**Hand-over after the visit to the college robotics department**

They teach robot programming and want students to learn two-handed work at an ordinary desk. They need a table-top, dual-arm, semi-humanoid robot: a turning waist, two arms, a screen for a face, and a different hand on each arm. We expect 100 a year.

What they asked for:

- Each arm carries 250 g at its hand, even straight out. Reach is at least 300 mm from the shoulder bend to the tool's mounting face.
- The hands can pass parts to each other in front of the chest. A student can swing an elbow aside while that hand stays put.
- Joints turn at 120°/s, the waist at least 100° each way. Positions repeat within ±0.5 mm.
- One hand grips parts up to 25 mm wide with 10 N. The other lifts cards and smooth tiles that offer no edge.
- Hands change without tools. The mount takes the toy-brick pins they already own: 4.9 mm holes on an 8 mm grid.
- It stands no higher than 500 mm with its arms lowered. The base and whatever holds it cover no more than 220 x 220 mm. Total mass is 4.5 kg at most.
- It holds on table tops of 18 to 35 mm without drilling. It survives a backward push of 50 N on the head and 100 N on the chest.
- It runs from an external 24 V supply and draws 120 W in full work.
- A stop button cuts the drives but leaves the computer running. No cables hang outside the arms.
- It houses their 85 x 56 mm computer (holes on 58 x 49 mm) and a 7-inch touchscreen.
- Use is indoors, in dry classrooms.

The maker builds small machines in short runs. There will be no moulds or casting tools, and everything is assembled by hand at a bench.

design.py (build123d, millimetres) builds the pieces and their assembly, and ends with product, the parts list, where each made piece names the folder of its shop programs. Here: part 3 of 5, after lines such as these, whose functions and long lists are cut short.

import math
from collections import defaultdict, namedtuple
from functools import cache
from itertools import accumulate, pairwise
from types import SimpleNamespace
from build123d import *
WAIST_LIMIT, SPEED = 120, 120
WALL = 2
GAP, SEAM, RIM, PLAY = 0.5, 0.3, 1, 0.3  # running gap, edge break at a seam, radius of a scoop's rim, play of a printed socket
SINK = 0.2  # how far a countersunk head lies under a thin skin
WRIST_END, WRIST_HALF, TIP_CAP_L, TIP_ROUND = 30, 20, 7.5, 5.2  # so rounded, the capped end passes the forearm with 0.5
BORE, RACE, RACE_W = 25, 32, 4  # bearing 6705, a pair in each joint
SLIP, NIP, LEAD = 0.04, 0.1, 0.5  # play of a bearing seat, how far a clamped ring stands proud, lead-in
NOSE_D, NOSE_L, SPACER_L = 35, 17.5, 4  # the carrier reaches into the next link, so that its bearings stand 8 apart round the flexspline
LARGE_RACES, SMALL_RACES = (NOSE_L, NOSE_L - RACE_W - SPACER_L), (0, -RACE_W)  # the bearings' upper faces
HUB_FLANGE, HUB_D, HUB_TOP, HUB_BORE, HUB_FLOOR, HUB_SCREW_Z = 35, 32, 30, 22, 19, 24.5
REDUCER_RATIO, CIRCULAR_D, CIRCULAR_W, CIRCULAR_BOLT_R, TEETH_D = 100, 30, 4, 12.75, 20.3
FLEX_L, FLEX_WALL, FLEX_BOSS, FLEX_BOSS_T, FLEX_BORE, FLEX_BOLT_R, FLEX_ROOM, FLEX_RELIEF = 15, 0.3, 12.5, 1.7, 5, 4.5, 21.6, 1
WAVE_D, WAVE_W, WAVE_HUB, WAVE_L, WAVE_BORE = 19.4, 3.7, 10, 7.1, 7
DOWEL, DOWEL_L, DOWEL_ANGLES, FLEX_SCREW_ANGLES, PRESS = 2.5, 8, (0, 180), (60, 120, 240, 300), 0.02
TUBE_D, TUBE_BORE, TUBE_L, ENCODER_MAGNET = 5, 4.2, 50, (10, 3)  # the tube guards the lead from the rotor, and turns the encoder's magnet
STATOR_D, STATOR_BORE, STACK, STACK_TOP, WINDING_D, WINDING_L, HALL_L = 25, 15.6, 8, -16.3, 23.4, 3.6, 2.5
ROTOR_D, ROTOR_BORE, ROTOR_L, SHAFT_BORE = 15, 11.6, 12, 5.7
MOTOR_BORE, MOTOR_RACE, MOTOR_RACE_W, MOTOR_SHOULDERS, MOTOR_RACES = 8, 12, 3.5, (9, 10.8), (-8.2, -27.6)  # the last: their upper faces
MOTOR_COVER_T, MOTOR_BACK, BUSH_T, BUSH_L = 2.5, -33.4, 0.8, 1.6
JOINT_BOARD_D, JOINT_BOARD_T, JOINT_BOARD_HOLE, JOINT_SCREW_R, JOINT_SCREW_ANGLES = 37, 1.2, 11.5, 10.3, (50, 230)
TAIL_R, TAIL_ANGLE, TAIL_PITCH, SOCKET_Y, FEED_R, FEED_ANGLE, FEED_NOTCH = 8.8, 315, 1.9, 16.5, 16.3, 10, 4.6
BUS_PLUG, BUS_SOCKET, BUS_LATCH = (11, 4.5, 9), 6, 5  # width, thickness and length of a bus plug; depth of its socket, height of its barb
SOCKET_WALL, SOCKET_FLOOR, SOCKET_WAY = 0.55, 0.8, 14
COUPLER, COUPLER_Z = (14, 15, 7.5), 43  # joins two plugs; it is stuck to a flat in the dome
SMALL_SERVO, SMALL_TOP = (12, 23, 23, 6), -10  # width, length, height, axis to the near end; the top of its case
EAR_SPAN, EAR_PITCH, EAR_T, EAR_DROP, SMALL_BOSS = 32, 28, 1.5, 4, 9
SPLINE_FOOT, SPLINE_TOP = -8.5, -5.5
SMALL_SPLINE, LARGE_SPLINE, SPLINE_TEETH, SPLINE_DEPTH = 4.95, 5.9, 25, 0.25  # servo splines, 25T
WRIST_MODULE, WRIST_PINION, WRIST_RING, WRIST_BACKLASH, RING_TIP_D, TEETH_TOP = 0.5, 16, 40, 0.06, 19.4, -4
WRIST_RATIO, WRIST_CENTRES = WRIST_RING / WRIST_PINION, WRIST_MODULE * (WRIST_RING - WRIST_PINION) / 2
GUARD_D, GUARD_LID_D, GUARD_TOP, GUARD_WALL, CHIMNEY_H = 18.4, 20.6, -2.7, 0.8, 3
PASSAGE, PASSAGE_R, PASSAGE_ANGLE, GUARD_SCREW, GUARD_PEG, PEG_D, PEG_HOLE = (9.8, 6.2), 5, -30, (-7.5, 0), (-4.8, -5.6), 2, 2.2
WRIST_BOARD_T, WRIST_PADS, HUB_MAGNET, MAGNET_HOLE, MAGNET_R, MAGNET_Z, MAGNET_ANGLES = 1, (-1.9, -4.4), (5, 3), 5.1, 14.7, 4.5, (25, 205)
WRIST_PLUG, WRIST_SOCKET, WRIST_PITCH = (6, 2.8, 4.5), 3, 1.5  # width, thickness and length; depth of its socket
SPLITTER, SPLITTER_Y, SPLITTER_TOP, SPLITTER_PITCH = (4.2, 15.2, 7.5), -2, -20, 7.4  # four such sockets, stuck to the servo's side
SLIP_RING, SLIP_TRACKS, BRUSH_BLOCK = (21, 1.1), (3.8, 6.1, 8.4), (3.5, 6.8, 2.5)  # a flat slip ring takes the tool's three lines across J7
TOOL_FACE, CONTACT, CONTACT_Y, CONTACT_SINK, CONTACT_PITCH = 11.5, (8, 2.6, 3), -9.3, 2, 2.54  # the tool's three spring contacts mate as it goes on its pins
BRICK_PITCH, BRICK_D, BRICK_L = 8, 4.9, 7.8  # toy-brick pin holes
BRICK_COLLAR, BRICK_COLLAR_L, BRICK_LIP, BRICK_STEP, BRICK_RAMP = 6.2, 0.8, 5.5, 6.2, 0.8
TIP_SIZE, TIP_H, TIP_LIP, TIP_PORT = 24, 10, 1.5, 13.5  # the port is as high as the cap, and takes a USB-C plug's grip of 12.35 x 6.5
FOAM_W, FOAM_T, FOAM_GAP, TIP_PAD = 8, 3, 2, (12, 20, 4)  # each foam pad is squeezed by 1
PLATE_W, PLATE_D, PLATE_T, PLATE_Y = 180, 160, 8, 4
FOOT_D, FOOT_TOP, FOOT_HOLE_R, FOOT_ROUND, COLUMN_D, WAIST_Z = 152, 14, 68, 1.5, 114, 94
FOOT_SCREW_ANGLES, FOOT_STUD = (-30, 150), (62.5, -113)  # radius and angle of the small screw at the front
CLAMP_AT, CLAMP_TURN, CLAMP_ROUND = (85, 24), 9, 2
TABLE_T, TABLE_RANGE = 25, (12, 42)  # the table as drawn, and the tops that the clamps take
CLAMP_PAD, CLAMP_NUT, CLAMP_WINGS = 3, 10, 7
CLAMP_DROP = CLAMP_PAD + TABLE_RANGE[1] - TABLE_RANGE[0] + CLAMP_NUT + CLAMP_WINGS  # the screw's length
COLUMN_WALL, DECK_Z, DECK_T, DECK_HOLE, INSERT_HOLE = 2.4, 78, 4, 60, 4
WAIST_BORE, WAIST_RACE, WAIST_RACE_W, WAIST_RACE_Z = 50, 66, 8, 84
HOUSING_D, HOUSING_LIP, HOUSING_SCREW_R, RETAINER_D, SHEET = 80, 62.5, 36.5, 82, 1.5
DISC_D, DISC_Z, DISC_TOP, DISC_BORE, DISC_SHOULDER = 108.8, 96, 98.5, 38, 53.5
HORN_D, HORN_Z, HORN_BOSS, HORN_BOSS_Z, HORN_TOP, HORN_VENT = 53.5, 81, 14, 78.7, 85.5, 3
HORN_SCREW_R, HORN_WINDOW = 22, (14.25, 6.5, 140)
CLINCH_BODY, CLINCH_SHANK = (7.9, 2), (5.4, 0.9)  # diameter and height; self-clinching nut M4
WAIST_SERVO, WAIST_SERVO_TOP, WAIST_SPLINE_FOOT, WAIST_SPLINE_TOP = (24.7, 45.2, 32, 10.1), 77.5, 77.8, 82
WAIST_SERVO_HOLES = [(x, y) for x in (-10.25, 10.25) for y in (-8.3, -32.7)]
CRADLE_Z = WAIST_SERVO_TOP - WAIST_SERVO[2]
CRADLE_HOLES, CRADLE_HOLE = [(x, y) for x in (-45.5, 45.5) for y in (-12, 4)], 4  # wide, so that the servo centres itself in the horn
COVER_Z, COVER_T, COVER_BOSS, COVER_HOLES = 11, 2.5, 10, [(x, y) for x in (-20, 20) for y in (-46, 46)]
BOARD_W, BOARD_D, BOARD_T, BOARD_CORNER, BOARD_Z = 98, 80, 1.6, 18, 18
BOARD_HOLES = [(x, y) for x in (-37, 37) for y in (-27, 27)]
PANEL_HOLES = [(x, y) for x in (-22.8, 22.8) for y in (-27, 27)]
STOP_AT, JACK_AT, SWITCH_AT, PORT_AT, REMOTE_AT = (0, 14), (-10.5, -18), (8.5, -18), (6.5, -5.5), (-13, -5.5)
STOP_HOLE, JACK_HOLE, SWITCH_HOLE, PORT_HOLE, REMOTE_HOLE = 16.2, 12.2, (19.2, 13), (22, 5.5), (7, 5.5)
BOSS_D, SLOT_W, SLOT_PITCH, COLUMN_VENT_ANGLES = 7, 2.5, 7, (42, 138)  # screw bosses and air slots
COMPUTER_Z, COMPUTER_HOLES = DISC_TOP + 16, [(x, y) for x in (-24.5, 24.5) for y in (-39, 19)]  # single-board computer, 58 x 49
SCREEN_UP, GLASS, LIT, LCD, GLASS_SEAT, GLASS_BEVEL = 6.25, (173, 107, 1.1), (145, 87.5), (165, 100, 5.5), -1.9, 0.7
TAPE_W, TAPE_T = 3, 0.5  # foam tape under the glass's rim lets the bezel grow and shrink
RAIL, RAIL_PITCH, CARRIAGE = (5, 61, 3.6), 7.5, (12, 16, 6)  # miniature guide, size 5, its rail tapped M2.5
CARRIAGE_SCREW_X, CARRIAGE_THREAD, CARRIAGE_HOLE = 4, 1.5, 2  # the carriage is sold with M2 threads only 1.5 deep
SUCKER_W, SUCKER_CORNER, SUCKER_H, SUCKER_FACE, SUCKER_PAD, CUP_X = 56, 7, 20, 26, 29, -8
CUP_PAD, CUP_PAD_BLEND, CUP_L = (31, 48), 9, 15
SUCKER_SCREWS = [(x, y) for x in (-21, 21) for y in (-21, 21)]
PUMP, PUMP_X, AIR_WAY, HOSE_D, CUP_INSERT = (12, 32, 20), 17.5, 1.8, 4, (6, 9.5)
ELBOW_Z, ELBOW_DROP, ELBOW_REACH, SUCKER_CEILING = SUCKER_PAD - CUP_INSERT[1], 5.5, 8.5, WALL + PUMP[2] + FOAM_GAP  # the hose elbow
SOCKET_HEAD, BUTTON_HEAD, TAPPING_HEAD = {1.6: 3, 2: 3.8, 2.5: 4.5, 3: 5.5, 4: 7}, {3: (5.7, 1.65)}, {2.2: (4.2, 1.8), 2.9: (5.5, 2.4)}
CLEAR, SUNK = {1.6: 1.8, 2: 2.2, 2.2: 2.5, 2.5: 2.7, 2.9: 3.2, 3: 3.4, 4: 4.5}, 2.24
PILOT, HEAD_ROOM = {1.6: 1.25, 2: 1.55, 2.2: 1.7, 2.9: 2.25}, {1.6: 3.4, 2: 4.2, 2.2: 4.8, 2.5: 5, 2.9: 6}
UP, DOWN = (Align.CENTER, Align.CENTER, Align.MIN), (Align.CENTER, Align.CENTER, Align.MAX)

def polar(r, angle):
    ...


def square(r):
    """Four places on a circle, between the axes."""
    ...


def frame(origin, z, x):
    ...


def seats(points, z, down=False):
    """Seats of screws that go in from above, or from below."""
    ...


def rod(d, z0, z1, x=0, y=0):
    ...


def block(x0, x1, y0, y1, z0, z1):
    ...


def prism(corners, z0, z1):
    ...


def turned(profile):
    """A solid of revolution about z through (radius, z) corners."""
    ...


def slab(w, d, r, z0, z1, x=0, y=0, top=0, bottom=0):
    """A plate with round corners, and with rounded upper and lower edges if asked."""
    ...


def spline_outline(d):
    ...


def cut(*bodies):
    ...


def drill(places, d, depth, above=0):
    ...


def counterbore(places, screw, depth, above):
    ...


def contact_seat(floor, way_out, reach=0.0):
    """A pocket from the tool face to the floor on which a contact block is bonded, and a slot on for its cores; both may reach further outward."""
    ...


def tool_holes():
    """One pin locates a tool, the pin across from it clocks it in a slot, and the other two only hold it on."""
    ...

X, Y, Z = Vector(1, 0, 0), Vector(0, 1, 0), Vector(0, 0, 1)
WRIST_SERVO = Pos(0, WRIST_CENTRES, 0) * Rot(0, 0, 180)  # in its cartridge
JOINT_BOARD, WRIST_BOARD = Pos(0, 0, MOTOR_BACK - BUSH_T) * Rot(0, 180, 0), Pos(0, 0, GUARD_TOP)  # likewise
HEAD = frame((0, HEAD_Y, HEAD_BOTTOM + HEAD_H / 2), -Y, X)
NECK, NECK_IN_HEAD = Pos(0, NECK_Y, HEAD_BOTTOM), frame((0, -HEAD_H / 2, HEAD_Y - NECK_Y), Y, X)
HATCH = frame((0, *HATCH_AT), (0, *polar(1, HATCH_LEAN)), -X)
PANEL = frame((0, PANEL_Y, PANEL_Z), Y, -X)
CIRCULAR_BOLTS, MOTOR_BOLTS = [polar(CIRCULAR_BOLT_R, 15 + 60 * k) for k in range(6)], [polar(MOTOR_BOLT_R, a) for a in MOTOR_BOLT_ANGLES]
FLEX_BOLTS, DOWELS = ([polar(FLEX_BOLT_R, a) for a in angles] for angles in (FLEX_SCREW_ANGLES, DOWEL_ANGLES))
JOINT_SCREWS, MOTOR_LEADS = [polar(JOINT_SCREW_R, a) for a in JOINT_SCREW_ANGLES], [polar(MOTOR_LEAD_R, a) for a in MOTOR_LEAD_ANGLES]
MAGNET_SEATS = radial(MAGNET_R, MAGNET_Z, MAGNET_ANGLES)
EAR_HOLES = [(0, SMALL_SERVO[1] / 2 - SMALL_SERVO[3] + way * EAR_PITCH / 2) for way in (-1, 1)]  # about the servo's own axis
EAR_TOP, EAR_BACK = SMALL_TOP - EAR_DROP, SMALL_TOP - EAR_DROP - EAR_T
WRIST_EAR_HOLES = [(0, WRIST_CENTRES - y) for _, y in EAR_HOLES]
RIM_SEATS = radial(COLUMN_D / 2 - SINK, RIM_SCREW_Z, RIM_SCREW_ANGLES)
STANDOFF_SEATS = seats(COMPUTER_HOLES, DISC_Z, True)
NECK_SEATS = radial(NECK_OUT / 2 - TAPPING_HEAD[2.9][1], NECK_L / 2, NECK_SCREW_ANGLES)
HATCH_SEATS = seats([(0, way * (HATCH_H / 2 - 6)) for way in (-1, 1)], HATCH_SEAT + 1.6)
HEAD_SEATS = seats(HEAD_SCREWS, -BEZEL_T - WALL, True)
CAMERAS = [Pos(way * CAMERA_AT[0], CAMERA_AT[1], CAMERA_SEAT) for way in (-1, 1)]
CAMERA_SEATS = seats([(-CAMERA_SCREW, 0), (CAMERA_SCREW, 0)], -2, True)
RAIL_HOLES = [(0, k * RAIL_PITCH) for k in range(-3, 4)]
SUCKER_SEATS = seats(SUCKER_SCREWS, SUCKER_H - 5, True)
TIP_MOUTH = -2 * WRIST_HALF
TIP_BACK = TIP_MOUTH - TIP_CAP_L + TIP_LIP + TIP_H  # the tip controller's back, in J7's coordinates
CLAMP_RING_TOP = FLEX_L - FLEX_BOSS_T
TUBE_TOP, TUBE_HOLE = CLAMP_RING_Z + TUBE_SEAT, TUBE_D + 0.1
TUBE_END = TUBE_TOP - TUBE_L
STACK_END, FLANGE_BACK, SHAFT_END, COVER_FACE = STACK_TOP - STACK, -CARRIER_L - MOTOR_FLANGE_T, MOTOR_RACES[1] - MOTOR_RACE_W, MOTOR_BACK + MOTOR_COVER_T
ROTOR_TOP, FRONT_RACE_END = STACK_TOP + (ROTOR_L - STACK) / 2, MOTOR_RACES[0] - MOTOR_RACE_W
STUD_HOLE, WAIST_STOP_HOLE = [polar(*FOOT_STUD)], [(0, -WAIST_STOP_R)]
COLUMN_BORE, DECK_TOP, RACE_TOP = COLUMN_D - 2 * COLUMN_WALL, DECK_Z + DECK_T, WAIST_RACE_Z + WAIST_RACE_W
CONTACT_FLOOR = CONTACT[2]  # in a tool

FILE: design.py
@cache
def make_suction_housing():
    inside, boss_top = SUCKER_W - 2 * WALL, BRICK_PITCH + 1
    with BuildPart() as part:
        with BuildSketch():
            RectangleRounded(SUCKER_W, SUCKER_W, SUCKER_CORNER)
        extrude(amount=SUCKER_H)
        fillet(part.edges().group_by(Axis.Z)[0], WALL)
        with BuildSketch(Plane.XY.offset(WALL)):  # the room, less the screw bosses
            RectangleRounded(inside, inside, SUCKER_CORNER - WALL)
            with Locations(*SUCKER_SCREWS):
                Circle(BOSS_D / 2 + PLAY, mode=Mode.SUBTRACT)
        extrude(amount=SUCKER_H, mode=Mode.SUBTRACT)
        add(slab(2 * BRICK_PITCH + 1, 2 * BRICK_PITCH + 5, 3, WALL, boss_top, y=-2))  # boss of the pins and the contacts
        add(slab(PUMP[0] + 3.4, PUMP[1] + 3.4, 2, WALL, boss_top, PUMP_X))  # pocket of the pump
        cut(slab(PUMP[0] + PLAY, PUMP[1] + PLAY, 1, WALL, SUCKER_H, PUMP_X))
        tool_holes()
        contact_seat(CONTACT_FLOOR, boss_top)
        counterbore(SUCKER_SEATS, 2.2, 5, SUCKER_H)
        drill(seats([(-22, 4 * k) for k in range(-2, 3)], WALL), 2, WALL)  # exhaust
    return part.part

@cache
def make_suction_cover():
    inside = SUCKER_W - 3 * WALL
    with BuildPart() as part:
        with BuildSketch(Plane.XY.offset(SUCKER_H)):
            RectangleRounded(SUCKER_W - 2 * GAP, SUCKER_W - 2 * GAP, SUCKER_CORNER - GAP)
        extrude(amount=SUCKER_FACE - SUCKER_H)
        fillet(part.edges().group_by(Axis.Z)[-1], 3)
        add(slab(*CUP_PAD, 4, SUCKER_FACE - 1, SUCKER_PAD, CUP_X + 2, top=3))
        with BuildSketch(Plane.XZ):  # the cup's pad runs out softly into the face
            with BuildLine():
                foot = CUP_X + 2 + CUP_PAD[0] / 2 - GAP
                flank = Spline((foot - CUP_PAD_BLEND, SUCKER_PAD + SINK), (foot, SUCKER_FACE), tangents=((1, -0.2), (1, -0.2)))
                Polyline(flank @ 1, (SUCKER_W, SUCKER_FACE), (SUCKER_W, SUCKER_PAD + SINK), flank @ 0)
            make_face()
        extrude(amount=SUCKER_W / 2, both=True, mode=Mode.SUBTRACT)
        with BuildSketch(Plane.XY.offset(SUCKER_H)):  # recess over the pump, less the screw bosses
            RectangleRounded(inside, inside, 3)
            with Locations(*SUCKER_SCREWS):
                Circle(BOSS_D / 2 + 1, mode=Mode.SUBTRACT)
        extrude(amount=SUCKER_CEILING - SUCKER_H, mode=Mode.SUBTRACT)
        add(rod(2 * CUP_INSERT[0], ELBOW_Z, SUCKER_CEILING, CUP_X))  # boss of the insert that joins cup and elbow
        drill(seats([(CUP_X, 0)], SUCKER_PAD), *CUP_INSERT)
        drill(SUCKER_SEATS, PILOT[2.2], 10)
    return part.part


# ================================================================ bought parts
def hexagon(across, z0, z1):
    return prism([polar(across / math.sqrt(3), 60 * k) for k in range(6)], z0, z1)


@cache
def make_screw(kind, d, length):
    tip = [(0, -length), (0.1 * d, -length), (d / 2, 0.8 * d - length)] if kind == "tapping" else [(0, -length), (0.38 * d, -length), (d / 2, 0.12 * d - length)]
    if kind == "socket":
        head, key = [(d / 2, 0), (SOCKET_HEAD[d] / 2, 0), (SOCKET_HEAD[d] / 2, d), (0, d)], (0.8 * d, 0.45 * d, d)
    elif kind == "sunk":
        head, key = [(d / 2, (1 - SUNK) * d / 2), (SUNK * d / 2, 0), (0, 0)], (0.63 * d, -0.44 * d, 0)
    else:
        (wide, high), rim = (BUTTON_HEAD[d], 0.2) if kind == "button" else (TAPPING_HEAD[d], 0.55)
        head, key = [(d / 2, 0), (wide / 2, 0), (wide / 2, rim * high), (0.3 * wide, high), (0, high)], (0.63 * d, 0.3 * high, high)
    with BuildPart() as part:
        with BuildSketch(Plane.XZ):
            Polygon(*tip, *head, align=None)
        revolve(axis=Axis.Z)
        cut(hexagon(*key))
    return part.part


def bearing_ring(bore, outside, z0, z1, band=None):
    with BuildPart() as part:
        with BuildSketch(Plane.XZ) as section:
            Polygon((bore / 2, z0), (outside / 2, z0), (outside / 2, z1), (bore / 2, z1), align=None)
            chamfer(section.vertices().group_by(Axis.X)[-1 if band else 0], SEAM)
        revolve(axis=Axis.Z)
        if band:
            drill([Pos(0, 0, z1), Pos(0, 0, z0 + band[1])], *band)
    return part.part


def make_bearing_outer_ring():
    return bearing_ring(27.5, RACE, -RACE_W, 0, (29.8, 0.3))


def make_bearing_inner_ring():
    return bearing_ring(BORE, 27.4, -RACE_W, 0)


def make_waist_bearing_outer_ring():
    return bearing_ring(55.7, WAIST_RACE, WAIST_RACE_Z, RACE_TOP, (60.4, 1.5))


def make_waist_bearing_inner_ring():
    return bearing_ring(WAIST_BORE, 55.6, WAIST_RACE_Z, RACE_TOP)


def make_motor_bearing_outer_ring():
    return bearing_ring(9.3, MOTOR_RACE, -MOTOR_RACE_W, 0, (10.7, 0.2))


def make_motor_bearing_inner_ring():
    return bearing_ring(MOTOR_BORE, 9.2, -MOTOR_RACE_W, 0)


def make_circular_spline():
    with BuildPart() as part:
        add(bearing_ring(TEETH_D + 0.1, CIRCULAR_D, -CIRCULAR_W, 0, (TEETH_D + 0.1, 0)))
        drill(seats(CIRCULAR_BOLTS, 0), CLEAR[2], CIRCULAR_W)
    return part.part


def make_flexspline():
    r, boss, back = (TEETH_D - 0.1) / 2, FLEX_BOSS / 2, FLEX_L - 0.1
    with BuildPart() as part:
        with BuildSketch(Plane.XZ):
            Polygon((FLEX_BORE / 2, FLEX_L), (boss, FLEX_L), (boss, back), (r - 1, back), (r, back - 1), (r, -CIRCULAR_W), (r - FLEX_WALL, -CIRCULAR_W), (r - FLEX_WALL, back - 1.1),
                    (r - 1.1, back - FLEX_WALL), (boss, back - FLEX_WALL), (boss, CLAMP_RING_TOP), (FLEX_BORE / 2, CLAMP_RING_TOP), align=None)
        revolve(axis=Axis.Z)
        drill(seats(FLEX_BOLTS, FLEX_L), CLEAR[2], FLEX_BOSS_T)
        drill(seats(DOWELS, FLEX_L), DOWEL, FLEX_BOSS_T)
    return part.part


def make_wave_generator():
    with BuildPart() as part:
        with BuildSketch(Plane.XZ):
            Polygon((WAVE_BORE / 2, 0), (WAVE_D / 2, 0), (WAVE_D / 2, -WAVE_W), (WAVE_HUB / 2, -WAVE_W), (WAVE_HUB / 2, -WAVE_L), (WAVE_BORE / 2, -WAVE_L), align=None)
        revolve(axis=Axis.Z)
    return part.part


def make_stator():
    """Stack, end windings and the board of the Hall sensors"""
    front, back = STACK_TOP + WINDING_L, STACK_END - WINDING_L - HALL_L
    with BuildPart() as part:
        add([rod(STATOR_D, STACK_END, STACK_TOP), rod(WINDING_D, back, front)])
        drill([Pos(0, 0, STACK_TOP)], STATOR_BORE, STACK)
        drill([Pos(0, 0, front)], STATOR_BORE + 1, WINDING_L)
        drill([Pos(0, 0, STACK_END)], STATOR_BORE + 1, WINDING_L + HALL_L)
    return part.part


def make_rotor():
    with BuildPart() as part:
        add(rod(ROTOR_D, ROTOR_TOP - ROTOR_L, ROTOR_TOP))
        drill([Pos(0, 0, ROTOR_TOP)], ROTOR_BORE, ROTOR_L)
    return part.part


def make_encoder_magnet():
    with BuildPart() as part:
        add(rod(ENCODER_MAGNET[0], TUBE_END, TUBE_END + ENCODER_MAGNET[1]))
        drill([Pos(0, 0, TUBE_TOP)], TUBE_D + SLIP, TUBE_L)
    return part.part


def chamfered_pin(d, length, edge):
    with BuildPart() as part:
        Cylinder(d / 2, length, align=UP)
        chamfer(part.edges().filter_by(GeomType.CIRCLE), edge)
    return part.part


def make_dowel():
    return chamfered_pin(DOWEL, DOWEL_L, DOWEL / 10)


def make_hub_magnet():
    return chamfered_pin(*HUB_MAGNET, 0.15)


# The floors of the keyed bus sockets. The joint board's stands beside the motor, its latch outward.
BOARD_SOCKET = Pos(0, SOCKET_Y, MOTOR_BACK - BUSH_T + SOCKET_FLOOR) * Rot(0, 0, 180)
COUPLER_SOCKETS = [frame((0, way * 3.75, COUPLER_Z - COUPLER[2] + BUS_SOCKET), -Z, X) for way in (-1, 1)]
WAIST_SOCKET = frame((WAIST_SERVO[0] / 2 - BUS_SOCKET, -23, CRADLE_Z + 10.5), X, Y)


def plug_key(width, thickness, corner, height):
    w, t = width / 2, thickness / 2
    return prism([(-w, corner - t), (corner - w, -t), (w - corner, -t), (w, corner - t), (w, t), (-w, t)], 0, height)


def bus_key(height, play=0):
    """The outline of plug and socket: two corners are cut off, so that the plug goes in one way only."""
    return plug_key(*(size + play for size in BUS_PLUG[:2]), 1, height)


def bus_socket():
    cut(bus_key(BUS_SOCKET, 0.1), block(-2, 2, -BUS_PLUG[1] / 2 - 0.7, 0, BUS_LATCH - 2, BUS_LATCH + 0.05))


def make_bus_plug():
    face, length = -BUS_PLUG[1] / 2, BUS_PLUG[2]
    with BuildPart() as part:
        add(bus_key(length))
        cut(block(-2, 2, face, face + 1.5, 0.8, length))
        with BuildSketch(Plane.YZ):  # the latch, pressed in at its end to let go
            Polygon((face, 0), (face, BUS_LATCH - 1.5), (face - 0.5, BUS_LATCH), (face, BUS_LATCH), (face, length), (face + 0.5, length), (face + 0.5, 0), align=None)
        extrude(amount=1.5, both=True)
    return part.part


def make_bus_socket():
    with BuildPart() as part:
        with Locations((0, 0, -SOCKET_FLOOR)):
            add(plug_key(*(size + 2 * SOCKET_WALL for size in BUS_PLUG[:2]), 1.3, SOCKET_FLOOR + BUS_SOCKET))
        bus_socket()
    return part.part


def make_bus_coupler():
    with BuildPart() as part:
        add(slab(*COUPLER[:2], 1, COUPLER_Z - COUPLER[2], COUPLER_Z))
        with Locations(*COUPLER_SOCKETS):
            bus_socket()
    return part.part


SPLITTER_X = (SMALL_SERVO[0] + SPLITTER[0]) / 2
# The floors of the splitter's sockets: two toward the guard, and two away from it
SPLITTER_SOCKETS = [frame((SPLITTER_X, SPLITTER_Y + side * SPLITTER_PITCH / 2, z), way * Z, way * Y)
                    for way, z in ((1, SPLITTER_TOP - WRIST_SOCKET), (-1, SPLITTER_TOP - SPLITTER[2] + WRIST_SOCKET)) for side in (1, -1)]
SERVO_LEAD = frame((-SMALL_SERVO[0] / 2, WRIST_CENTRES - SPLITTER_Y + SPLITTER_PITCH / 2, SMALL_TOP - SMALL_SERVO[2] + 0.8), -X, Y)  # where the small servo's own lead leaves it


def make_wrist_plug():
    with BuildPart() as part:
        add(plug_key(*WRIST_PLUG[:2], 0.7, WRIST_PLUG[2]))
    return part.part


def make_bus_splitter():
    with BuildPart() as part:
        add(slab(*SPLITTER[:2], 0.5, SPLITTER_TOP - SPLITTER[2], SPLITTER_TOP, SPLITTER_X, SPLITTER_Y))
        with Locations(*SPLITTER_SOCKETS):  # they grip their plugs
            cut(plug_key(*(size - PRESS for size in WRIST_PLUG[:2]), 0.7, WRIST_SOCKET))
    return part.part


SLIP_RING_BACK = TOOL_FACE - BRICK_PITCH


def make_slip_ring():
    with BuildPart() as part:
        with BuildSketch(Plane.XY.offset(SLIP_RING_BACK)):
            Circle(SLIP_RING[0] / 2)
        extrude(amount=-SLIP_RING[1])
    return part.part


def make_brush_block():
    """Its three leaves are drawn pressed down by 0.5."""
    foot, face = GUARD_TOP + WRIST_BOARD_T, SLIP_RING_BACK - SLIP_RING[1]
    top, half = foot + BRUSH_BLOCK[2], BRUSH_BLOCK[0] / 2
    with BuildPart() as part:
        with Locations((0, SLIP_TRACKS[1], foot)):
            Box(*BRUSH_BLOCK, align=UP)
        for r in SLIP_TRACKS:
            with BuildSketch(Plane.XZ.offset(-r)):
                Polygon((-half, top), (0.5 - half, top), (0, face - SEAM), (0.8, face - 2 * SEAM), (0.8, face - SEAM), (0.2, face), (-0.2, face), align=None)
            extrude(amount=0.6, both=True)
    return part.part


def make_small_servo_case():
    width, long, high, near = SMALL_SERVO
    with BuildPart() as part:
        add(slab(width, long, 1, SMALL_TOP - high, SMALL_TOP, y=long / 2 - near))
        add([slab(width, EAR_SPAN, 2, EAR_BACK, EAR_TOP, y=long / 2 - near), rod(SMALL_BOSS, SMALL_TOP, SMALL_TOP + 1.2)])
        cut(rod(SMALL_SPLINE + 0.1, SMALL_TOP - 6, 0))
        drill(seats(EAR_HOLES, EAR_TOP), 2.3, EAR_T)
        with Locations(SERVO_LEAD):
            Box(4.4, 3.3, 3, align=DOWN, mode=Mode.SUBTRACT)
    return part.part


def spline_shaft(d, z0, z1, z2, screw):
    with BuildPart() as part:
        add([rod(d, z0, z1), prism(spline_outline(d - 0.02), z1, z2)])
        drill([Pos(0, 0, z2)], screw, 6)
    return part.part


def make_small_servo_output():
    return spline_shaft(SMALL_SPLINE, SMALL_TOP - 6, SPLINE_FOOT - PLAY, SPLINE_TOP, 2)


def make_waist_servo_case():
    width, long, high, near = WAIST_SERVO
    with BuildPart() as part:
        add(slab(width, long, 2, CRADLE_Z, WAIST_SERVO_TOP, y=near - long / 2))
        drill([Pos(0, 0, WAIST_SERVO_TOP)], LARGE_SPLINE + 0.1, 8)
        drill(seats(WAIST_SERVO_HOLES, CRADLE_Z, True), 2, 6)
        with Locations(WAIST_SOCKET):
            bus_socket()
    return part.part


def make_waist_servo_output():
    return spline_shaft(LARGE_SPLINE, WAIST_SERVO_TOP - 8, WAIST_SPLINE_FOOT, WAIST_SPLINE_TOP, 3)


def make_insert(d=3, length=4):
    with BuildPart() as part:
        Cylinder((d + 1) / 2, length, align=DOWN)
        Hole(d / 2)
    return part.part


def make_cup_insert():
    return make_insert(5, CUP_INSERT[1])


def make_clinch_nut():
    with BuildPart() as part:
        Cylinder(CLINCH_BODY[0] / 2, CLINCH_BODY[1], align=UP)
        Cylinder(CLINCH_SHANK[0] / 2, CLINCH_SHANK[1], align=DOWN)
        Hole(2)  # M4
    return part.part


def make_standoff():
    high = COMPUTER_Z - DISC_TOP
    with BuildPart() as part:
        add(hexagon(5, 0, high))
        drill([Pos(0, 0, high)], 2.5, high)
    return part.part


def make_computer():
    with BuildPart() as part:
        add(slab(56, 85, 3, 0, BOARD_T))
        for x, w, top in ((-19, 13, 17), (-1, 13, 17), (17.8, 16, 15)):  # USB and network sockets
            add(block(x - w / 2, x + w / 2, 27.5, 44.5, BOARD_T, top))
            cut(block(x - w / 2 + 1, x + w / 2 - 1, 36, 45, 3, top - 1.5))
        add(block(22, 27, -35.4, 15.4, BOARD_T, 10))  # pin header
        add([block(-29, -21.5, y - 3.5, y + 3.5, BOARD_T, 4.8) for y in (-31, -16.5, -3)])  # power and video
        add([block(-4, 11, -21, -6, BOARD_T, 5), *(block(x, x + 1.4, -21, -6, 5, 12) for x in (-4, -0.6, 2.8, 6.2, 9.6))])  # processor under its heat sink
        drill(seats(COMPUTER_HOLES, BOARD_T), CLEAR[2.5], BOARD_T)
    return part.part


def make_touch_glass():
    with BuildPart() as part:
        with BuildSketch(Plane((0, SCREEN_UP, GLASS_SEAT))):
            RectangleRounded(*GLASS[:2], 1.8)
            Rectangle(*LIT, mode=Mode.SUBTRACT)
        extrude(amount=GLASS[2])
    return part.part


def make_glass_tape():
    with BuildPart() as part:
        with BuildSketch(Plane((0, SCREEN_UP, GLASS_SEAT))):
            RectangleRounded(*GLASS[:2], 1.8)
            Rectangle(GLASS[0] - 2 * TAPE_W, GLASS[1] - 2 * TAPE_W, mode=Mode.SUBTRACT)
        extrude(amount=-TAPE_T)
    return part.part


def make_display_panel():
    back = GLASS_SEAT - LCD[2]
    with BuildPart() as part:
        add(slab(*LCD[:2], 1, back, GLASS_SEAT, y=SCREEN_UP))
        with Locations((0, SCREEN_UP, GLASS_SEAT)):
            Box(*LIT, GLASS[2], align=UP)
        add(block(-35, 35, -15, 40, back - 3, back))  # driver board
        add([block(-14, -2, -15, -5, back - 9, back - 3), block(3, 11, -15, -8, back - 8, back - 3)])  # video and touch sockets
    return part.part


def make_camera():
    with BuildPart() as part:
        add([slab(22, 10, 1, -2, 0), block(-3, 3, 0, 4, -5, -2)])  # board and socket
        add(turned([(0, 0), (3.4, 0), (3.4, 5.4), (2, 5.4), (1.6, 5), (0, 5)]))  # lens
        drill(CAMERA_SEATS, CLEAR[2.2], 2)
    return part.part


def make_tip_controller():
    front = TIP_BACK - TIP_H
    with BuildPart() as part:
        add(slab(TIP_SIZE, TIP_SIZE, 3, front, TIP_BACK))
        add(slab(TIP_SIZE - 4, TIP_SIZE - 4, 1.5, front - TIP_LIP + PLAY, front))  # the lit button
        with BuildSketch(Plane((-TIP_SIZE / 2, 0, TIP_MOUTH - TIP_CAP_L / 2), x_dir=Y, z_dir=X)):  # USB-C socket
            SlotOverall(8.4, 2.6)
        extrude(amount=6, mode=Mode.SUBTRACT)
    return part.part


def contact_block(z0, z1):
    with BuildPart() as part:
        with Locations((0, CONTACT_Y, z0)):
            Box(*CONTACT[:2], z1 - z0, align=UP)
    return part.part


def make_tool_socket():
    """Three flat contacts, sunk in the flange where a finger doesn't reach them."""
    return contact_block(-CONTACT_SINK - CONTACT[2], -CONTACT_SINK)


def make_tool_plug():
    """It stands out of the tool, which therefore goes on one way only; its three spring pins are drawn pressed in by 1."""
    nose = LEAD - CONTACT_SINK
    with BuildPart() as part:
        add(contact_block(nose, CONTACT_FLOOR))
        chamfer(part.edges().group_by(Axis.Z)[0], LEAD)
        with Locations((0, CONTACT_Y, nose)):
            with GridLocations(CONTACT_PITCH, 0, 3, 1):
                Cylinder(0.5, LEAD, align=DOWN)
    return part.part


def make_foam_pad():
    with BuildPart() as part:
        Box(FOAM_W, FOAM_W, FOAM_T, align=UP)
    return part.part


def make_tip_pad():
    with BuildPart() as part:
        Box(*TIP_PAD, align=UP)
    return part.part


def make_brick_pin():
    r, collar, lip = BRICK_D / 2, BRICK_COLLAR / 2, BRICK_LIP / 2
    with BuildPart() as part:
        with BuildSketch(Plane.XZ):
            Polygon((1.6, 0), (collar, 0), (collar, BRICK_COLLAR_L), (r, BRICK_COLLAR_L), (r, BRICK_STEP), (lip, BRICK_STEP + BRICK_RAMP), (r - SEAM, BRICK_L), (1.6, BRICK_L), align=None)
        revolve(axis=Axis.Z)
        with Locations((0, 0, BRICK_L)):  # the slit and two flats let the lip spring in; its ramps let go at about 20 N
            Box(BRICK_COLLAR, 1, 6.5, align=DOWN, mode=Mode.SUBTRACT)
            with GridLocations(BRICK_D + 1 - SEAM, 0, 2, 1):
                Box(1, BRICK_COLLAR, WALL, align=DOWN, mode=Mode.SUBTRACT)
        mirror(about=Plane.XY)
    return part.part


def rail_bar(length, play):
    w, high = RAIL[0] / 2 + play, RAIL[2] + play
    side = [(w, -play), (w, 1.7), (w - 0.5, 2.2), (w, 2.7), (w, high)]
    with BuildPart() as part:
        with BuildSketch(Plane.XZ):
            Polygon(*side, *((-x, z) for x, z in side[::-1]), align=None)
        extrude(amount=length / 2, both=True)
    return part.part


def make_rail():
    with BuildPart() as part:
        add(rail_bar(RAIL[1], 0))
        drill(seats(RAIL_HOLES, RAIL[2]), 2.5, RAIL[2])
    return part.part


def make_carriage():
    with BuildPart() as part:
        with Locations((0, 0, CARRIAGE[2])):
            Box(*CARRIAGE[:2], CARRIAGE[2] - 1.2, align=DOWN)
        cut(rail_bar(RAIL[1], 0.03))
        drill(seats([(-CARRIAGE_SCREW_X, 0), (CARRIAGE_SCREW_X, 0)], CARRIAGE[2]), 2, CARRIAGE_HOLE)
    return part.part


PUMP_INLET, PUMP_OUTLET = (frame((-PUMP[0] / 2, y, ELBOW_Z - ELBOW_DROP - WALL), -X, Y) for y in (0, 8))
ELBOW_BARB = frame((0, 0, -ELBOW_DROP), X, Y)


def make_pump():
    with BuildPart() as part:
        add(slab(*PUMP[:2], 1, 0, PUMP[2]))
        with Locations(PUMP_INLET, PUMP_OUTLET):
            Cylinder(1.5, 4, align=UP)
        drill([PUMP_INLET, PUMP_OUTLET], AIR_WAY, 3, 4)
    return part.part


def make_hose_elbow():
    with BuildPart() as part:
        Box(7, 7, 9, align=DOWN)
        Cylinder(2.5, 3.5, align=UP)
        with Locations(ELBOW_BARB):
            add(turned([(0, 0), (1.35, 0), (1.35, ELBOW_REACH - 2.5), (1.7, ELBOW_REACH - 2.5), (1.2, ELBOW_REACH), (0, ELBOW_REACH)]))
        drill([Pos(0, 0, 3.5)], AIR_WAY, ELBOW_DROP + 5)
        drill([ELBOW_BARB], AIR_WAY, 0, ELBOW_REACH)
    return part.part


def make_suction_cup():
    with BuildPart() as part:
        with BuildSketch(Plane.XZ):
            Polygon((1, -4.5), (2.5, -4.5), (2.5, 0), (4.5, 0), (4.5, 4), (6.5, 5), (8.5, 7.5), (6, 10), (10.5, CUP_L - 0.5), (10, CUP_L), (4, 11), (1, 10), align=None)
        revolve(axis=Axis.Z)
    return part.part


def make_stop_button():
    with BuildPart() as part:
        add([rod(20, 0, 5), rod(16, -9.5, 0), rod(13, 5, 13), slab(11, 11, 1, -28, -9.5), rod(30, 13, 27)])
        fillet(part.edges().group_by(Axis.Z)[-1], 7)
        add([block(x - 1.4, x + 1.4, y - 0.25, y + 0.25, -34, -28) for x in (-3, 3) for y in (-3, 3)])  # tags of its two contacts
    return part.part


def make_stop_nut():
    with BuildPart() as part:
        add(rod(20, -SHEET - 4, -SHEET))
        Hole(8)
    return part.part


def make_power_socket():
    with BuildPart() as part:
        add([rod(13.8, 0, 2), rod(12, -14, 0)])
        add([block(-1.1, 1.1, y - 0.2, y + 0.2, -18.5, -14) for y in (-4, 0, 4)])  # tags
        cut(rod(6.3, -8, 2) - rod(2.45, -8, 1))  # for a 5.5 x 2.5 barrel plug
    return part.part


def make_socket_nut():
    with BuildPart() as part:
        add(hexagon(14, -SHEET - 4.3, -SHEET))
        Hole(6)
    return part.part


def make_power_switch():
    with BuildPart() as part:
        add([block(-10.5, 10.5, -7.5, 7.5, 0, 2), block(-9.5, 9.5, -6.35, 6.35, -11, 0)])
        add([block(x - 0.4, x + 0.4, -2.4, 2.4, -17.1, -11) for x in (-3.5, 3.5)])  # tags
        with BuildSketch(Plane.XZ):
            Polygon((-8.3, 2), (8.3, 2), (8.3, 5.1), (0, 3.1), (-8.3, 3.1), align=None)
        extrude(amount=5, both=True)
    return part.part


def pin_socket(hole, columns):
    w, h = ((size - PLAY) / 2 for size in hole)
    with BuildPart() as part:
        add([block(-w, w, -h, h, -10, 0), block(-w - 1, w + 1, -h - 0.8, h + 0.8, 0, 1)])
        with BuildSketch(Plane.XZ):  # a latch at each end
            Polygon((w, -SHEET - 0.05), (w, -6), (w + 0.6, -SHEET - 0.05), align=None)
            mirror(about=Plane.YZ)
        extrude(amount=1.5, both=True)
        with Locations((0, 0, 1)):
            with GridLocations(2.54, 2.54, columns, 2):
                Hole(0.5, 6)
    return part.part


def make_io_socket():
    return pin_socket(PORT_HOLE, 8)


def make_remote_socket():
    return pin_socket(REMOTE_HOLE, 2)


def make_stop_link():
    """Bridges both stop circuits for tests at the maker's bench only; in use the second stop button is plugged in instead."""
    with BuildPart() as part:
        add(slab(*REMOTE_HOLE, 1, 1, 10, top=0.5))
        with Locations((0, 0, 1)):
            with GridLocations(2.54, 2.54, 2, 2):
                Cylinder(0.51, 5, align=DOWN)
    return part.part


UNDER_TABLE, CLAMP_JAW = -PLATE_T - TABLE_T, -PLATE_T - TABLE_RANGE[1] - CLAMP_PAD  # seen from a clamp's pad
SPINDLE = (UNDER_TABLE - CLAMP_DROP + CLAMP_WINGS, UNDER_TABLE - CLAMP_PAD)


def make_clamp_screw():
    with BuildPart() as part:
        add([rod(16, SPINDLE[1], UNDER_TABLE), rod(8, *SPINDLE)])  # pad and spindle
        add(slab(7, 28, 3, SPINDLE[0] - CLAMP_WINGS, SPINDLE[0]))  # wings
    return part.part


def make_clamp_frame():
    """A ribbed C, its pad at the origin and its throat along y."""
    jaw = CLAMP_JAW

    def bow(inset, half):
        with BuildPart() as side:
            with BuildSketch(Plane.YZ):
                with BuildLine():
                    Spline((inset - 7, 5), (10 + 0.7 * inset, 20 - 0.7 * inset), (42, 26 - inset), (82 - inset, 0), tangents=((0.5, 1), (0, -1)))
                    Polyline((82 - inset, 0), (82 - inset, jaw - 2), (70, jaw - 15 + inset), (18, jaw - 10 + inset), (0, jaw - 10 + inset),
                             (0, jaw - inset), (65 + inset, jaw - inset), (65 + inset, -2))
                    Spline((65 + inset, -2), (44, 9 + inset), (22, 8 + inset), (10 - inset, 5), tangents=((0, 1), (-1, -0.5)))
                    Line((10 - inset, 5), (inset - 7, 5))
                make_face()
            extrude(amount=half, both=True)
            if not inset:
                fillet([edge for face in side.faces().filter_by(Plane.YZ) for edge in face.edges()], CLAMP_ROUND)
        return side.part

    with BuildPart() as part:
        add(bow(0, 4.5))
        with GridLocations(7, 0, 2, 1):
            cut(bow(2.5, 2))
        add([slab(20, 22, 5, 0, 5.5, top=2), rod(15, jaw - CLAMP_NUT, jaw)])  # pad and nut
        drill([Pos(0, 0, jaw)], 8, CLAMP_NUT)
    return part.part


# ================================================================ where every copy lies, and the order of assembly
places, bodies = defaultdict(list), defaultdict(list, base=[])
joins, joints, couples, stops, drives, cables, tools, flows = [], [], [], [], [], [], [], []
TABLE, HERE = Pos(0, 0, TABLE_T + CLAMP_DROP), Pos()  # the table top lies above the clamps' lowest point
# Rated and peak torque, N m. J1 to J4 take their reducer's ratings. Their motor gives 16 mN m/A x 100 x 0.7, or 1.12 N m/A at the joint: 2.8 N m at
# its rated 2.5 A, while the driver's limit of 4.3 A holds it to the reducer's peak. At 120 deg/s it turns 2000 rpm.
# A stretched arm with the payload in its jaws asks 2.3 of its shoulder, and 0.3 more to speed up at 200 deg/s2. Held still it takes 1.5 A, 1.6 W in
# the 0.7 ohm winding. The same load asks 0.33 of J5 and J6; their gear stage gives 2.5 x 0.96 of the small servo.
LARGE, WAIST, SMALL = (2.4, 4.8), (1, 2.9), (0.15, 0.44)
GEARED = [round(0.96 * WRIST_RATIO * torque, 2) for torque in SMALL]
PAYLOAD = 0.25  # kg an arm
ABOVE, BELOW = (0, 0, 1), (0, 0, -1)


def point(place, *p):
    return [round(v, 3) for v in (TABLE * place * Pos(*p)).position]


def heading(place, *v):
    return [round(c, 5) for c in ((place * Pos(*v)).position - place.position).normalized()]


def copy(piece, body, place=HERE):
    places[piece].append(TABLE * place)
    bodies[body].append(name := f"{piece}-{len(places[piece])}")
    return name


def put(names, place=None, way=ABOVE, travel=30):
    names = [names] if isinstance(names, str) else names
    return {"put": names} if place is None else {"put": names, "from": heading(place, *way), "travel": travel}


def screws(piece, body, place, at, travel=20):
    """One step for each screw, along its own axis."""
    return [put(copy(piece, body, place * seat), place * seat, travel=travel) for seat in at]


def plug_in(part, body, socket_place):
    joins.append([name := copy("Bus plug", body, socket_place), part, "snap"])
    return put(name, socket_place, travel=8)


def group(name, steps, place, way=ABOVE, travel=50):
    return [{"group": name, "steps": steps}, put("@" + name, place, way, travel)]


def hinge(name, on, moves, place, axis, limits, servo, rated, peak, speed=SPEED):
    joints.append({"name": name, "type": "hinge", "on": on, "moves": moves, "at": point(place, 0, 0, 0), "axis": heading(place, *axis), "range": list(limits)})
    drives.append({"joint": name, "by": servo, "rated": rated, "peak": peak, "speed": speed, "brake": False})


# The rings are slip fits, set with retaining compound. While it cures in a large joint, 30 N press the lower inner ring toward the upper one and
# preload the pair against the spacer. J1's 3.3 N m of tilt then put about 230 N on each bearing, a quarter of its static rating.
# A large joint cures on a stepped mandrel, which enters the circular spline's seat and the hub's pilot bore and holds the two concentric.
def cartridge(size, case_body, case, hub_body, hub):
    """Hub, bearings and carrier of one joint, bonded on the bench. Its drive is screwed on from behind, and comes off again."""
    journal, carrier = copy(f"{size} hub", hub_body, hub), copy(f"{size} carrier", case_body, case)
    steps = [put(journal)]
    for z in LARGE_RACES if size == "Large" else SMALL_RACES:
        rings = [copy("Bearing outer ring", case_body, case * Pos(0, 0, z)), copy("Bearing inner ring", hub_body, hub * Pos(0, 0, z))]
        joins.extend([[rings[0], carrier, "glue"], [rings[1], journal, "glue"]])
        steps.append(put(rings, case, BELOW))
        if z == NOSE_L:
            steps.append(put(copy("Bearing spacer", case_body, case * Pos(0, 0, z - RACE_W)), case, BELOW))
    return carrier, journal, [*steps, put(carrier, case, BELOW)]


def build_motor(name, body, case, rotor):
    """Stator, rotor, bearings and cover are set with retaining compound, and the wave generator is pressed with it onto the shaft's shoulder."""
    housing, stator, cover = (copy(piece, body, case) for piece in ("Motor housing", "Stator", "Motor cover"))
    shaft, magnets, wave = (copy(piece, rotor, case) for piece in ("Rotor shaft", "Rotor", "Wave generator"))
    joins.extend([[stator, housing, "glue"], [cover, housing, "glue"], [magnets, shaft, "glue"], [wave, shaft, "press"]])
    spindle = [put(shaft), put(magnets, case, BELOW)]
    for z, seat, way in zip(MOTOR_RACES, (housing, cover), (ABOVE, BELOW)):
        rings = [copy("Motor bearing outer ring", body, case * Pos(0, 0, z)), copy("Motor bearing inner ring", rotor, case * Pos(0, 0, z))]
        joins.extend([[rings[0], seat, "glue"], [rings[1], shaft, "glue"]])
        spindle.append(put(rings, case, way, 15))
    steps = [put(housing), put(stator, case, BELOW), *group(rotor, spindle, case, BELOW, 40), put(cover, case, BELOW, 10), put(wave, case, travel=10)]
    return [stator, magnets], wave, group(f"{name} motor", steps, case, BELOW, 45)

def large_drive(name, body, case, hub_body, hub, journal, way):
    """Reducer, motor and board. The way out, with its plug, is led in through the tube and soldered to the board last.
    Cup, teeth and wave generator are packed with strain wave grease; the hub's sealed bearings and the motor shut it in.
    way: how the hub turns in its carrier as the joint goes to plus."""
    rotor = f"{name} rotor"
    dowels = [copy("Dowel", hub_body, hub * seat) for seat in seats(DOWELS, HUB_FLOOR - DOWEL_L)]
    flexspline, ring, tube, magnet = (copy(piece, hub_body, hub) for piece in ("Flexspline", "Clamp ring", "Guide tube", "Encoder magnet"))
    board, socket = copy("Joint board", body, case * JOINT_BOARD), copy("Bus socket", body, case * BOARD_SOCKET)
    motor, wave, motor_steps = build_motor(name, body, case, rotor)
    joins.extend([*([dowel, journal, "press"] for dowel in dowels), [tube, ring, "glue"], [magnet, tube, "glue"], [socket, board, "solder"]])
    joints.append({"name": rotor, "type": "hinge", "on": body, "moves": rotor, "at": point(case, 0, 0, STACK_TOP), "axis": heading(case, *ABOVE)})
    couples.append({"follows": rotor, "drive": name, "ratio": -way * REDUCER_RATIO, "between": [wave, flexspline], "unit": True})
    return motor, [put(dowels, hub), put(flexspline, case, BELOW), *group(f"{name} tube", [put(ring), put(tube, case, BELOW, 5)], case, BELOW),
                   *screws("Socket screw M2x8", hub_body, hub, seats(FLEX_BOLTS, HUB_FLOOR)),
                   put(copy("Circular spline", body, case), case, BELOW, 40), *screws("Socket screw M2x8", body, case, seats(CIRCULAR_BOLTS, -CIRCULAR_W, True)),
                   *motor_steps, *screws("Socket screw M1.6x6", body, case, seats(MOTOR_BOLTS, FLANGE_BACK, True), 30),
                   put(copy("Guide bush", body, case), case, BELOW, 10), *group(f"{name} board", [put(board), put(socket, case, travel=5)], case, BELOW, 15),
                   *screws("Socket screw M1.6x4", body, case * JOINT_BOARD, seats(JOINT_SCREWS, JOINT_BOARD_T)),
                   put(magnet, case, BELOW, 10), plug_in(socket, body, case * BOARD_SOCKET)]


def wrist_drive(name, body, case, hub_body, hub, journal, way):
    """The servo from behind; pinion, guard and board from the front. The leads pass guard and web with their plugs, and meet in the splitter, which is stuck on last."""
    rotor, at = f"{name} pinion", case * WRIST_SERVO
    shaft = at * Rot(0, 0, WRIST_RATIO * (case.inverse() * hub).orientation.Z)
    servo, pinion = [copy("Small servo case", body, at), copy("Small servo output", rotor, shaft)], copy("Wrist pinion", rotor, shaft)
    joints.append({"name": rotor, "type": "hinge", "on": body, "moves": rotor, "at": point(at, 0, 0, SPLINE_FOOT), "axis": heading(at, *ABOVE)})
    couples.append({"follows": rotor, "drive": name, "ratio": way * WRIST_RATIO, "between": [pinion, journal]})
    board, splitter, steps = copy("Wrist board", body, case * WRIST_BOARD), copy("Bus splitter", body, case), []
    joins.append([splitter, servo[0], "glue"])
    for seat in MAGNET_SEATS:  # one with its north pole inward, one with its south pole
        joins.append([magnet := copy("Hub magnet", hub_body, hub * seat * Pos(0, 0, -HUB_MAGNET[1])), journal, "glue"])
        steps.append(put(magnet, hub * seat, travel=8))
    steps += [put(servo, case, BELOW, 25), *screws("Socket screw M2x6", body, case, seats(WRIST_EAR_HOLES, EAR_BACK, True), 30),
              put(pinion, case), *screws("Sunk screw M2x6", rotor, shaft, [Pos(0, 0, TEETH_TOP)]),
              put(copy("Gear guard", body, case), case), put(board, case), *screws("Socket screw M1.6x10", body, case * WRIST_BOARD, seats([GUARD_SCREW], WRIST_BOARD_T))]
    plugged = [put(splitter)]
    for seat in SPLITTER_SOCKETS:
        joins.append([plug := copy("Wrist plug", body, case * seat), splitter, "press"])
        plugged.append(put(plug, case * seat, travel=8))
    return servo, board, [*steps, *group(f"{name} splitter", plugged, case, (1, 0, 0), 15)]


PANEL_FRONT = PANEL * Pos(0, 0, SHEET)


def build_port_panel():
    panel = copy("Port panel", "base", PANEL)
    clipped = [copy(piece, "base", PANEL_FRONT * Pos(*at)) for piece, at in (("Power switch", SWITCH_AT), ("IO socket", PORT_AT), ("Remote socket", REMOTE_AT))]
    link = copy("Stop link", "base", PANEL_FRONT * Pos(*REMOTE_AT))
    joins.extend([*([name, panel, "snap"] for name in clipped), [link, clipped[-1], "press"]])
    steps = [put(panel), put(clipped, PANEL), put(link, PANEL)]
    for piece, nut, at in (("Stop button", "Stop nut", STOP_AT), ("Power socket", "Socket nut", JACK_AT)):
        place = PANEL_FRONT * Pos(*at)
        steps += [put(copy(piece, "base", place), PANEL, travel=40), put(copy(nut, "base", place), PANEL, BELOW, 40)]
    return [*group("port panel", steps, PANEL), *screws("Tapping screw 2.2x6.5", "base", PANEL, seats(PANEL_HOLES, SHEET))]


def build_base():
    column, inserts = copy("Column", "base"), [copy("Insert", "base", seat) for seat in seats(square(HOUSING_SCREW_R), DECK_TOP)]
    housing, disc = copy("Waist housing", "base"), copy("Waist disc", "torso")
    rings = [copy("Waist bearing outer ring", "base"), copy("Waist bearing inner ring", "torso")]
    servo, horn = [copy("Waist servo case", "base"), copy("Waist servo output", "torso")], copy("Waist horn", "torso")
    joins.append([servo[1], horn, "glue"])  # soft retaining compound takes up the spline's play; it cures where the screwed-down cradle has put the servo
    joins.extend([insert, column, "press"] for insert in inserts)  # the inserts are knurled and melted in
    hinge("waist", "base", "torso", Pos(0, 0, WAIST_Z), ABOVE, (-WAIST_LIMIT, WAIST_LIMIT), servo, *WAIST)
    joins.append([nut := copy("Clinch nut", "torso", *seats(WAIST_STOP_HOLE, DISC_TOP)), disc, "press"])
    turntable = [put(disc), put(nut, HERE), *screws("Socket screw M4x6 with thread lock", "torso", HERE, seats(WAIST_STOP_HOLE, DISC_Z, True)),
                 put([copy("Standoff", "torso", seat) for seat in seats(COMPUTER_HOLES, DISC_TOP)], HERE),
                 *screws("Sunk screw M2.5x6", "torso", HERE, STANDOFF_SEATS)]
    drive = [put(servo), plug_in(servo[0], "base", WAIST_SOCKET), put(copy("Waist cradle", "base"), HERE, BELOW, 50),
             *screws("Socket screw M2x6", "base", HERE, seats(WAIST_SERVO_HOLES, CRADLE_Z - SHEET, True))]
    cover = [put(copy("Base cover", "base")), put(copy("Motion board", "base", Pos(0, 0, BOARD_Z)), HERE),
             *screws("Tapping screw 2.9x9.5", "base", HERE, seats(BOARD_HOLES, BOARD_Z + BOARD_T))]
    return [put(column), put(inserts, HERE), put(housing, HERE), put(rings, HERE),
            put(copy("Bearing retainer", "base", Pos(0, 0, RACE_TOP)), HERE),
            *screws("Button screw M3x16", "base", HERE, seats(square(HOUSING_SCREW_R), RACE_TOP + SHEET)),
            *group("turntable", turntable, HERE), put(horn, HERE, BELOW, 90),
            *screws("Button screw M3x12", "torso", HERE, seats(square(HORN_SCREW_R), HORN_Z, True), 90),  # low heads, which sweep over the servo
            *group("waist drive", drive, HERE, BELOW, 90),
            *screws("Tapping screw 2.9x9.5", "base", HERE, seats(CRADLE_HOLES, DECK_Z - SHEET, True), 90),
            *build_port_panel(),
            *group("base cover", cover, HERE, BELOW, 30),
            *screws("Tapping screw 2.9x9.5", "base", HERE, seats(COVER_HOLES, COVER_Z, True)),
            put(copy("Mounting plate", "base"), HERE, BELOW),
            *screws("Socket screw M4x14", "base", HERE, seats([polar(FOOT_HOLE_R, a) for a in FOOT_SCREW_ANGLES], FOOT_TOP)),
            *screws("Button screw M3x12", "base", HERE, seats(STUD_HOLE, FOOT_TOP))]


def build_torso():
    return [put(copy("Computer", "torso", Pos(0, 0, COMPUTER_Z)), HERE),
            *screws("Socket screw M2.5x6", "torso", HERE, seats(COMPUTER_HOLES, COMPUTER_Z + BOARD_T)),
            put(copy("Torso", "torso"), HERE, travel=60), *screws("Sunk screw M2.5x6", "torso", HERE, RIM_SEATS)]


def build_head():
    bezel, screen = copy("Bezel", "torso", HEAD), [copy("Touch glass", "torso", HEAD), copy("Display panel", "torso", HEAD)]
    tape = copy("Glass tape", "torso", HEAD)
    joins.extend([[tape, bezel, "glue"], [screen[0], tape, "glue"], [*screen, "glue"]])
    steps = [put(bezel), put(tape, HEAD), put(screen, HEAD)]
    for at in CAMERAS:
        steps += [put(copy("Camera", "torso", HEAD * at), HEAD, BELOW), *screws("Tapping screw 2.2x6.5", "torso", HEAD * at, CAMERA_SEATS)]
    steps += [put(copy("Head back", "torso", HEAD), HEAD, BELOW), *screws("Tapping screw 2.2x9.5", "torso", HEAD, HEAD_SEATS)]
    return [*group("head", steps, HERE, travel=30), *screws("Tapping screw 2.9x9.5", "torso", NECK, NECK_SEATS),
            put(copy("Rear cover", "torso"), HATCH), *screws("Tapping screw 2.2x6.5", "torso", HATCH, HATCH_SEATS)]
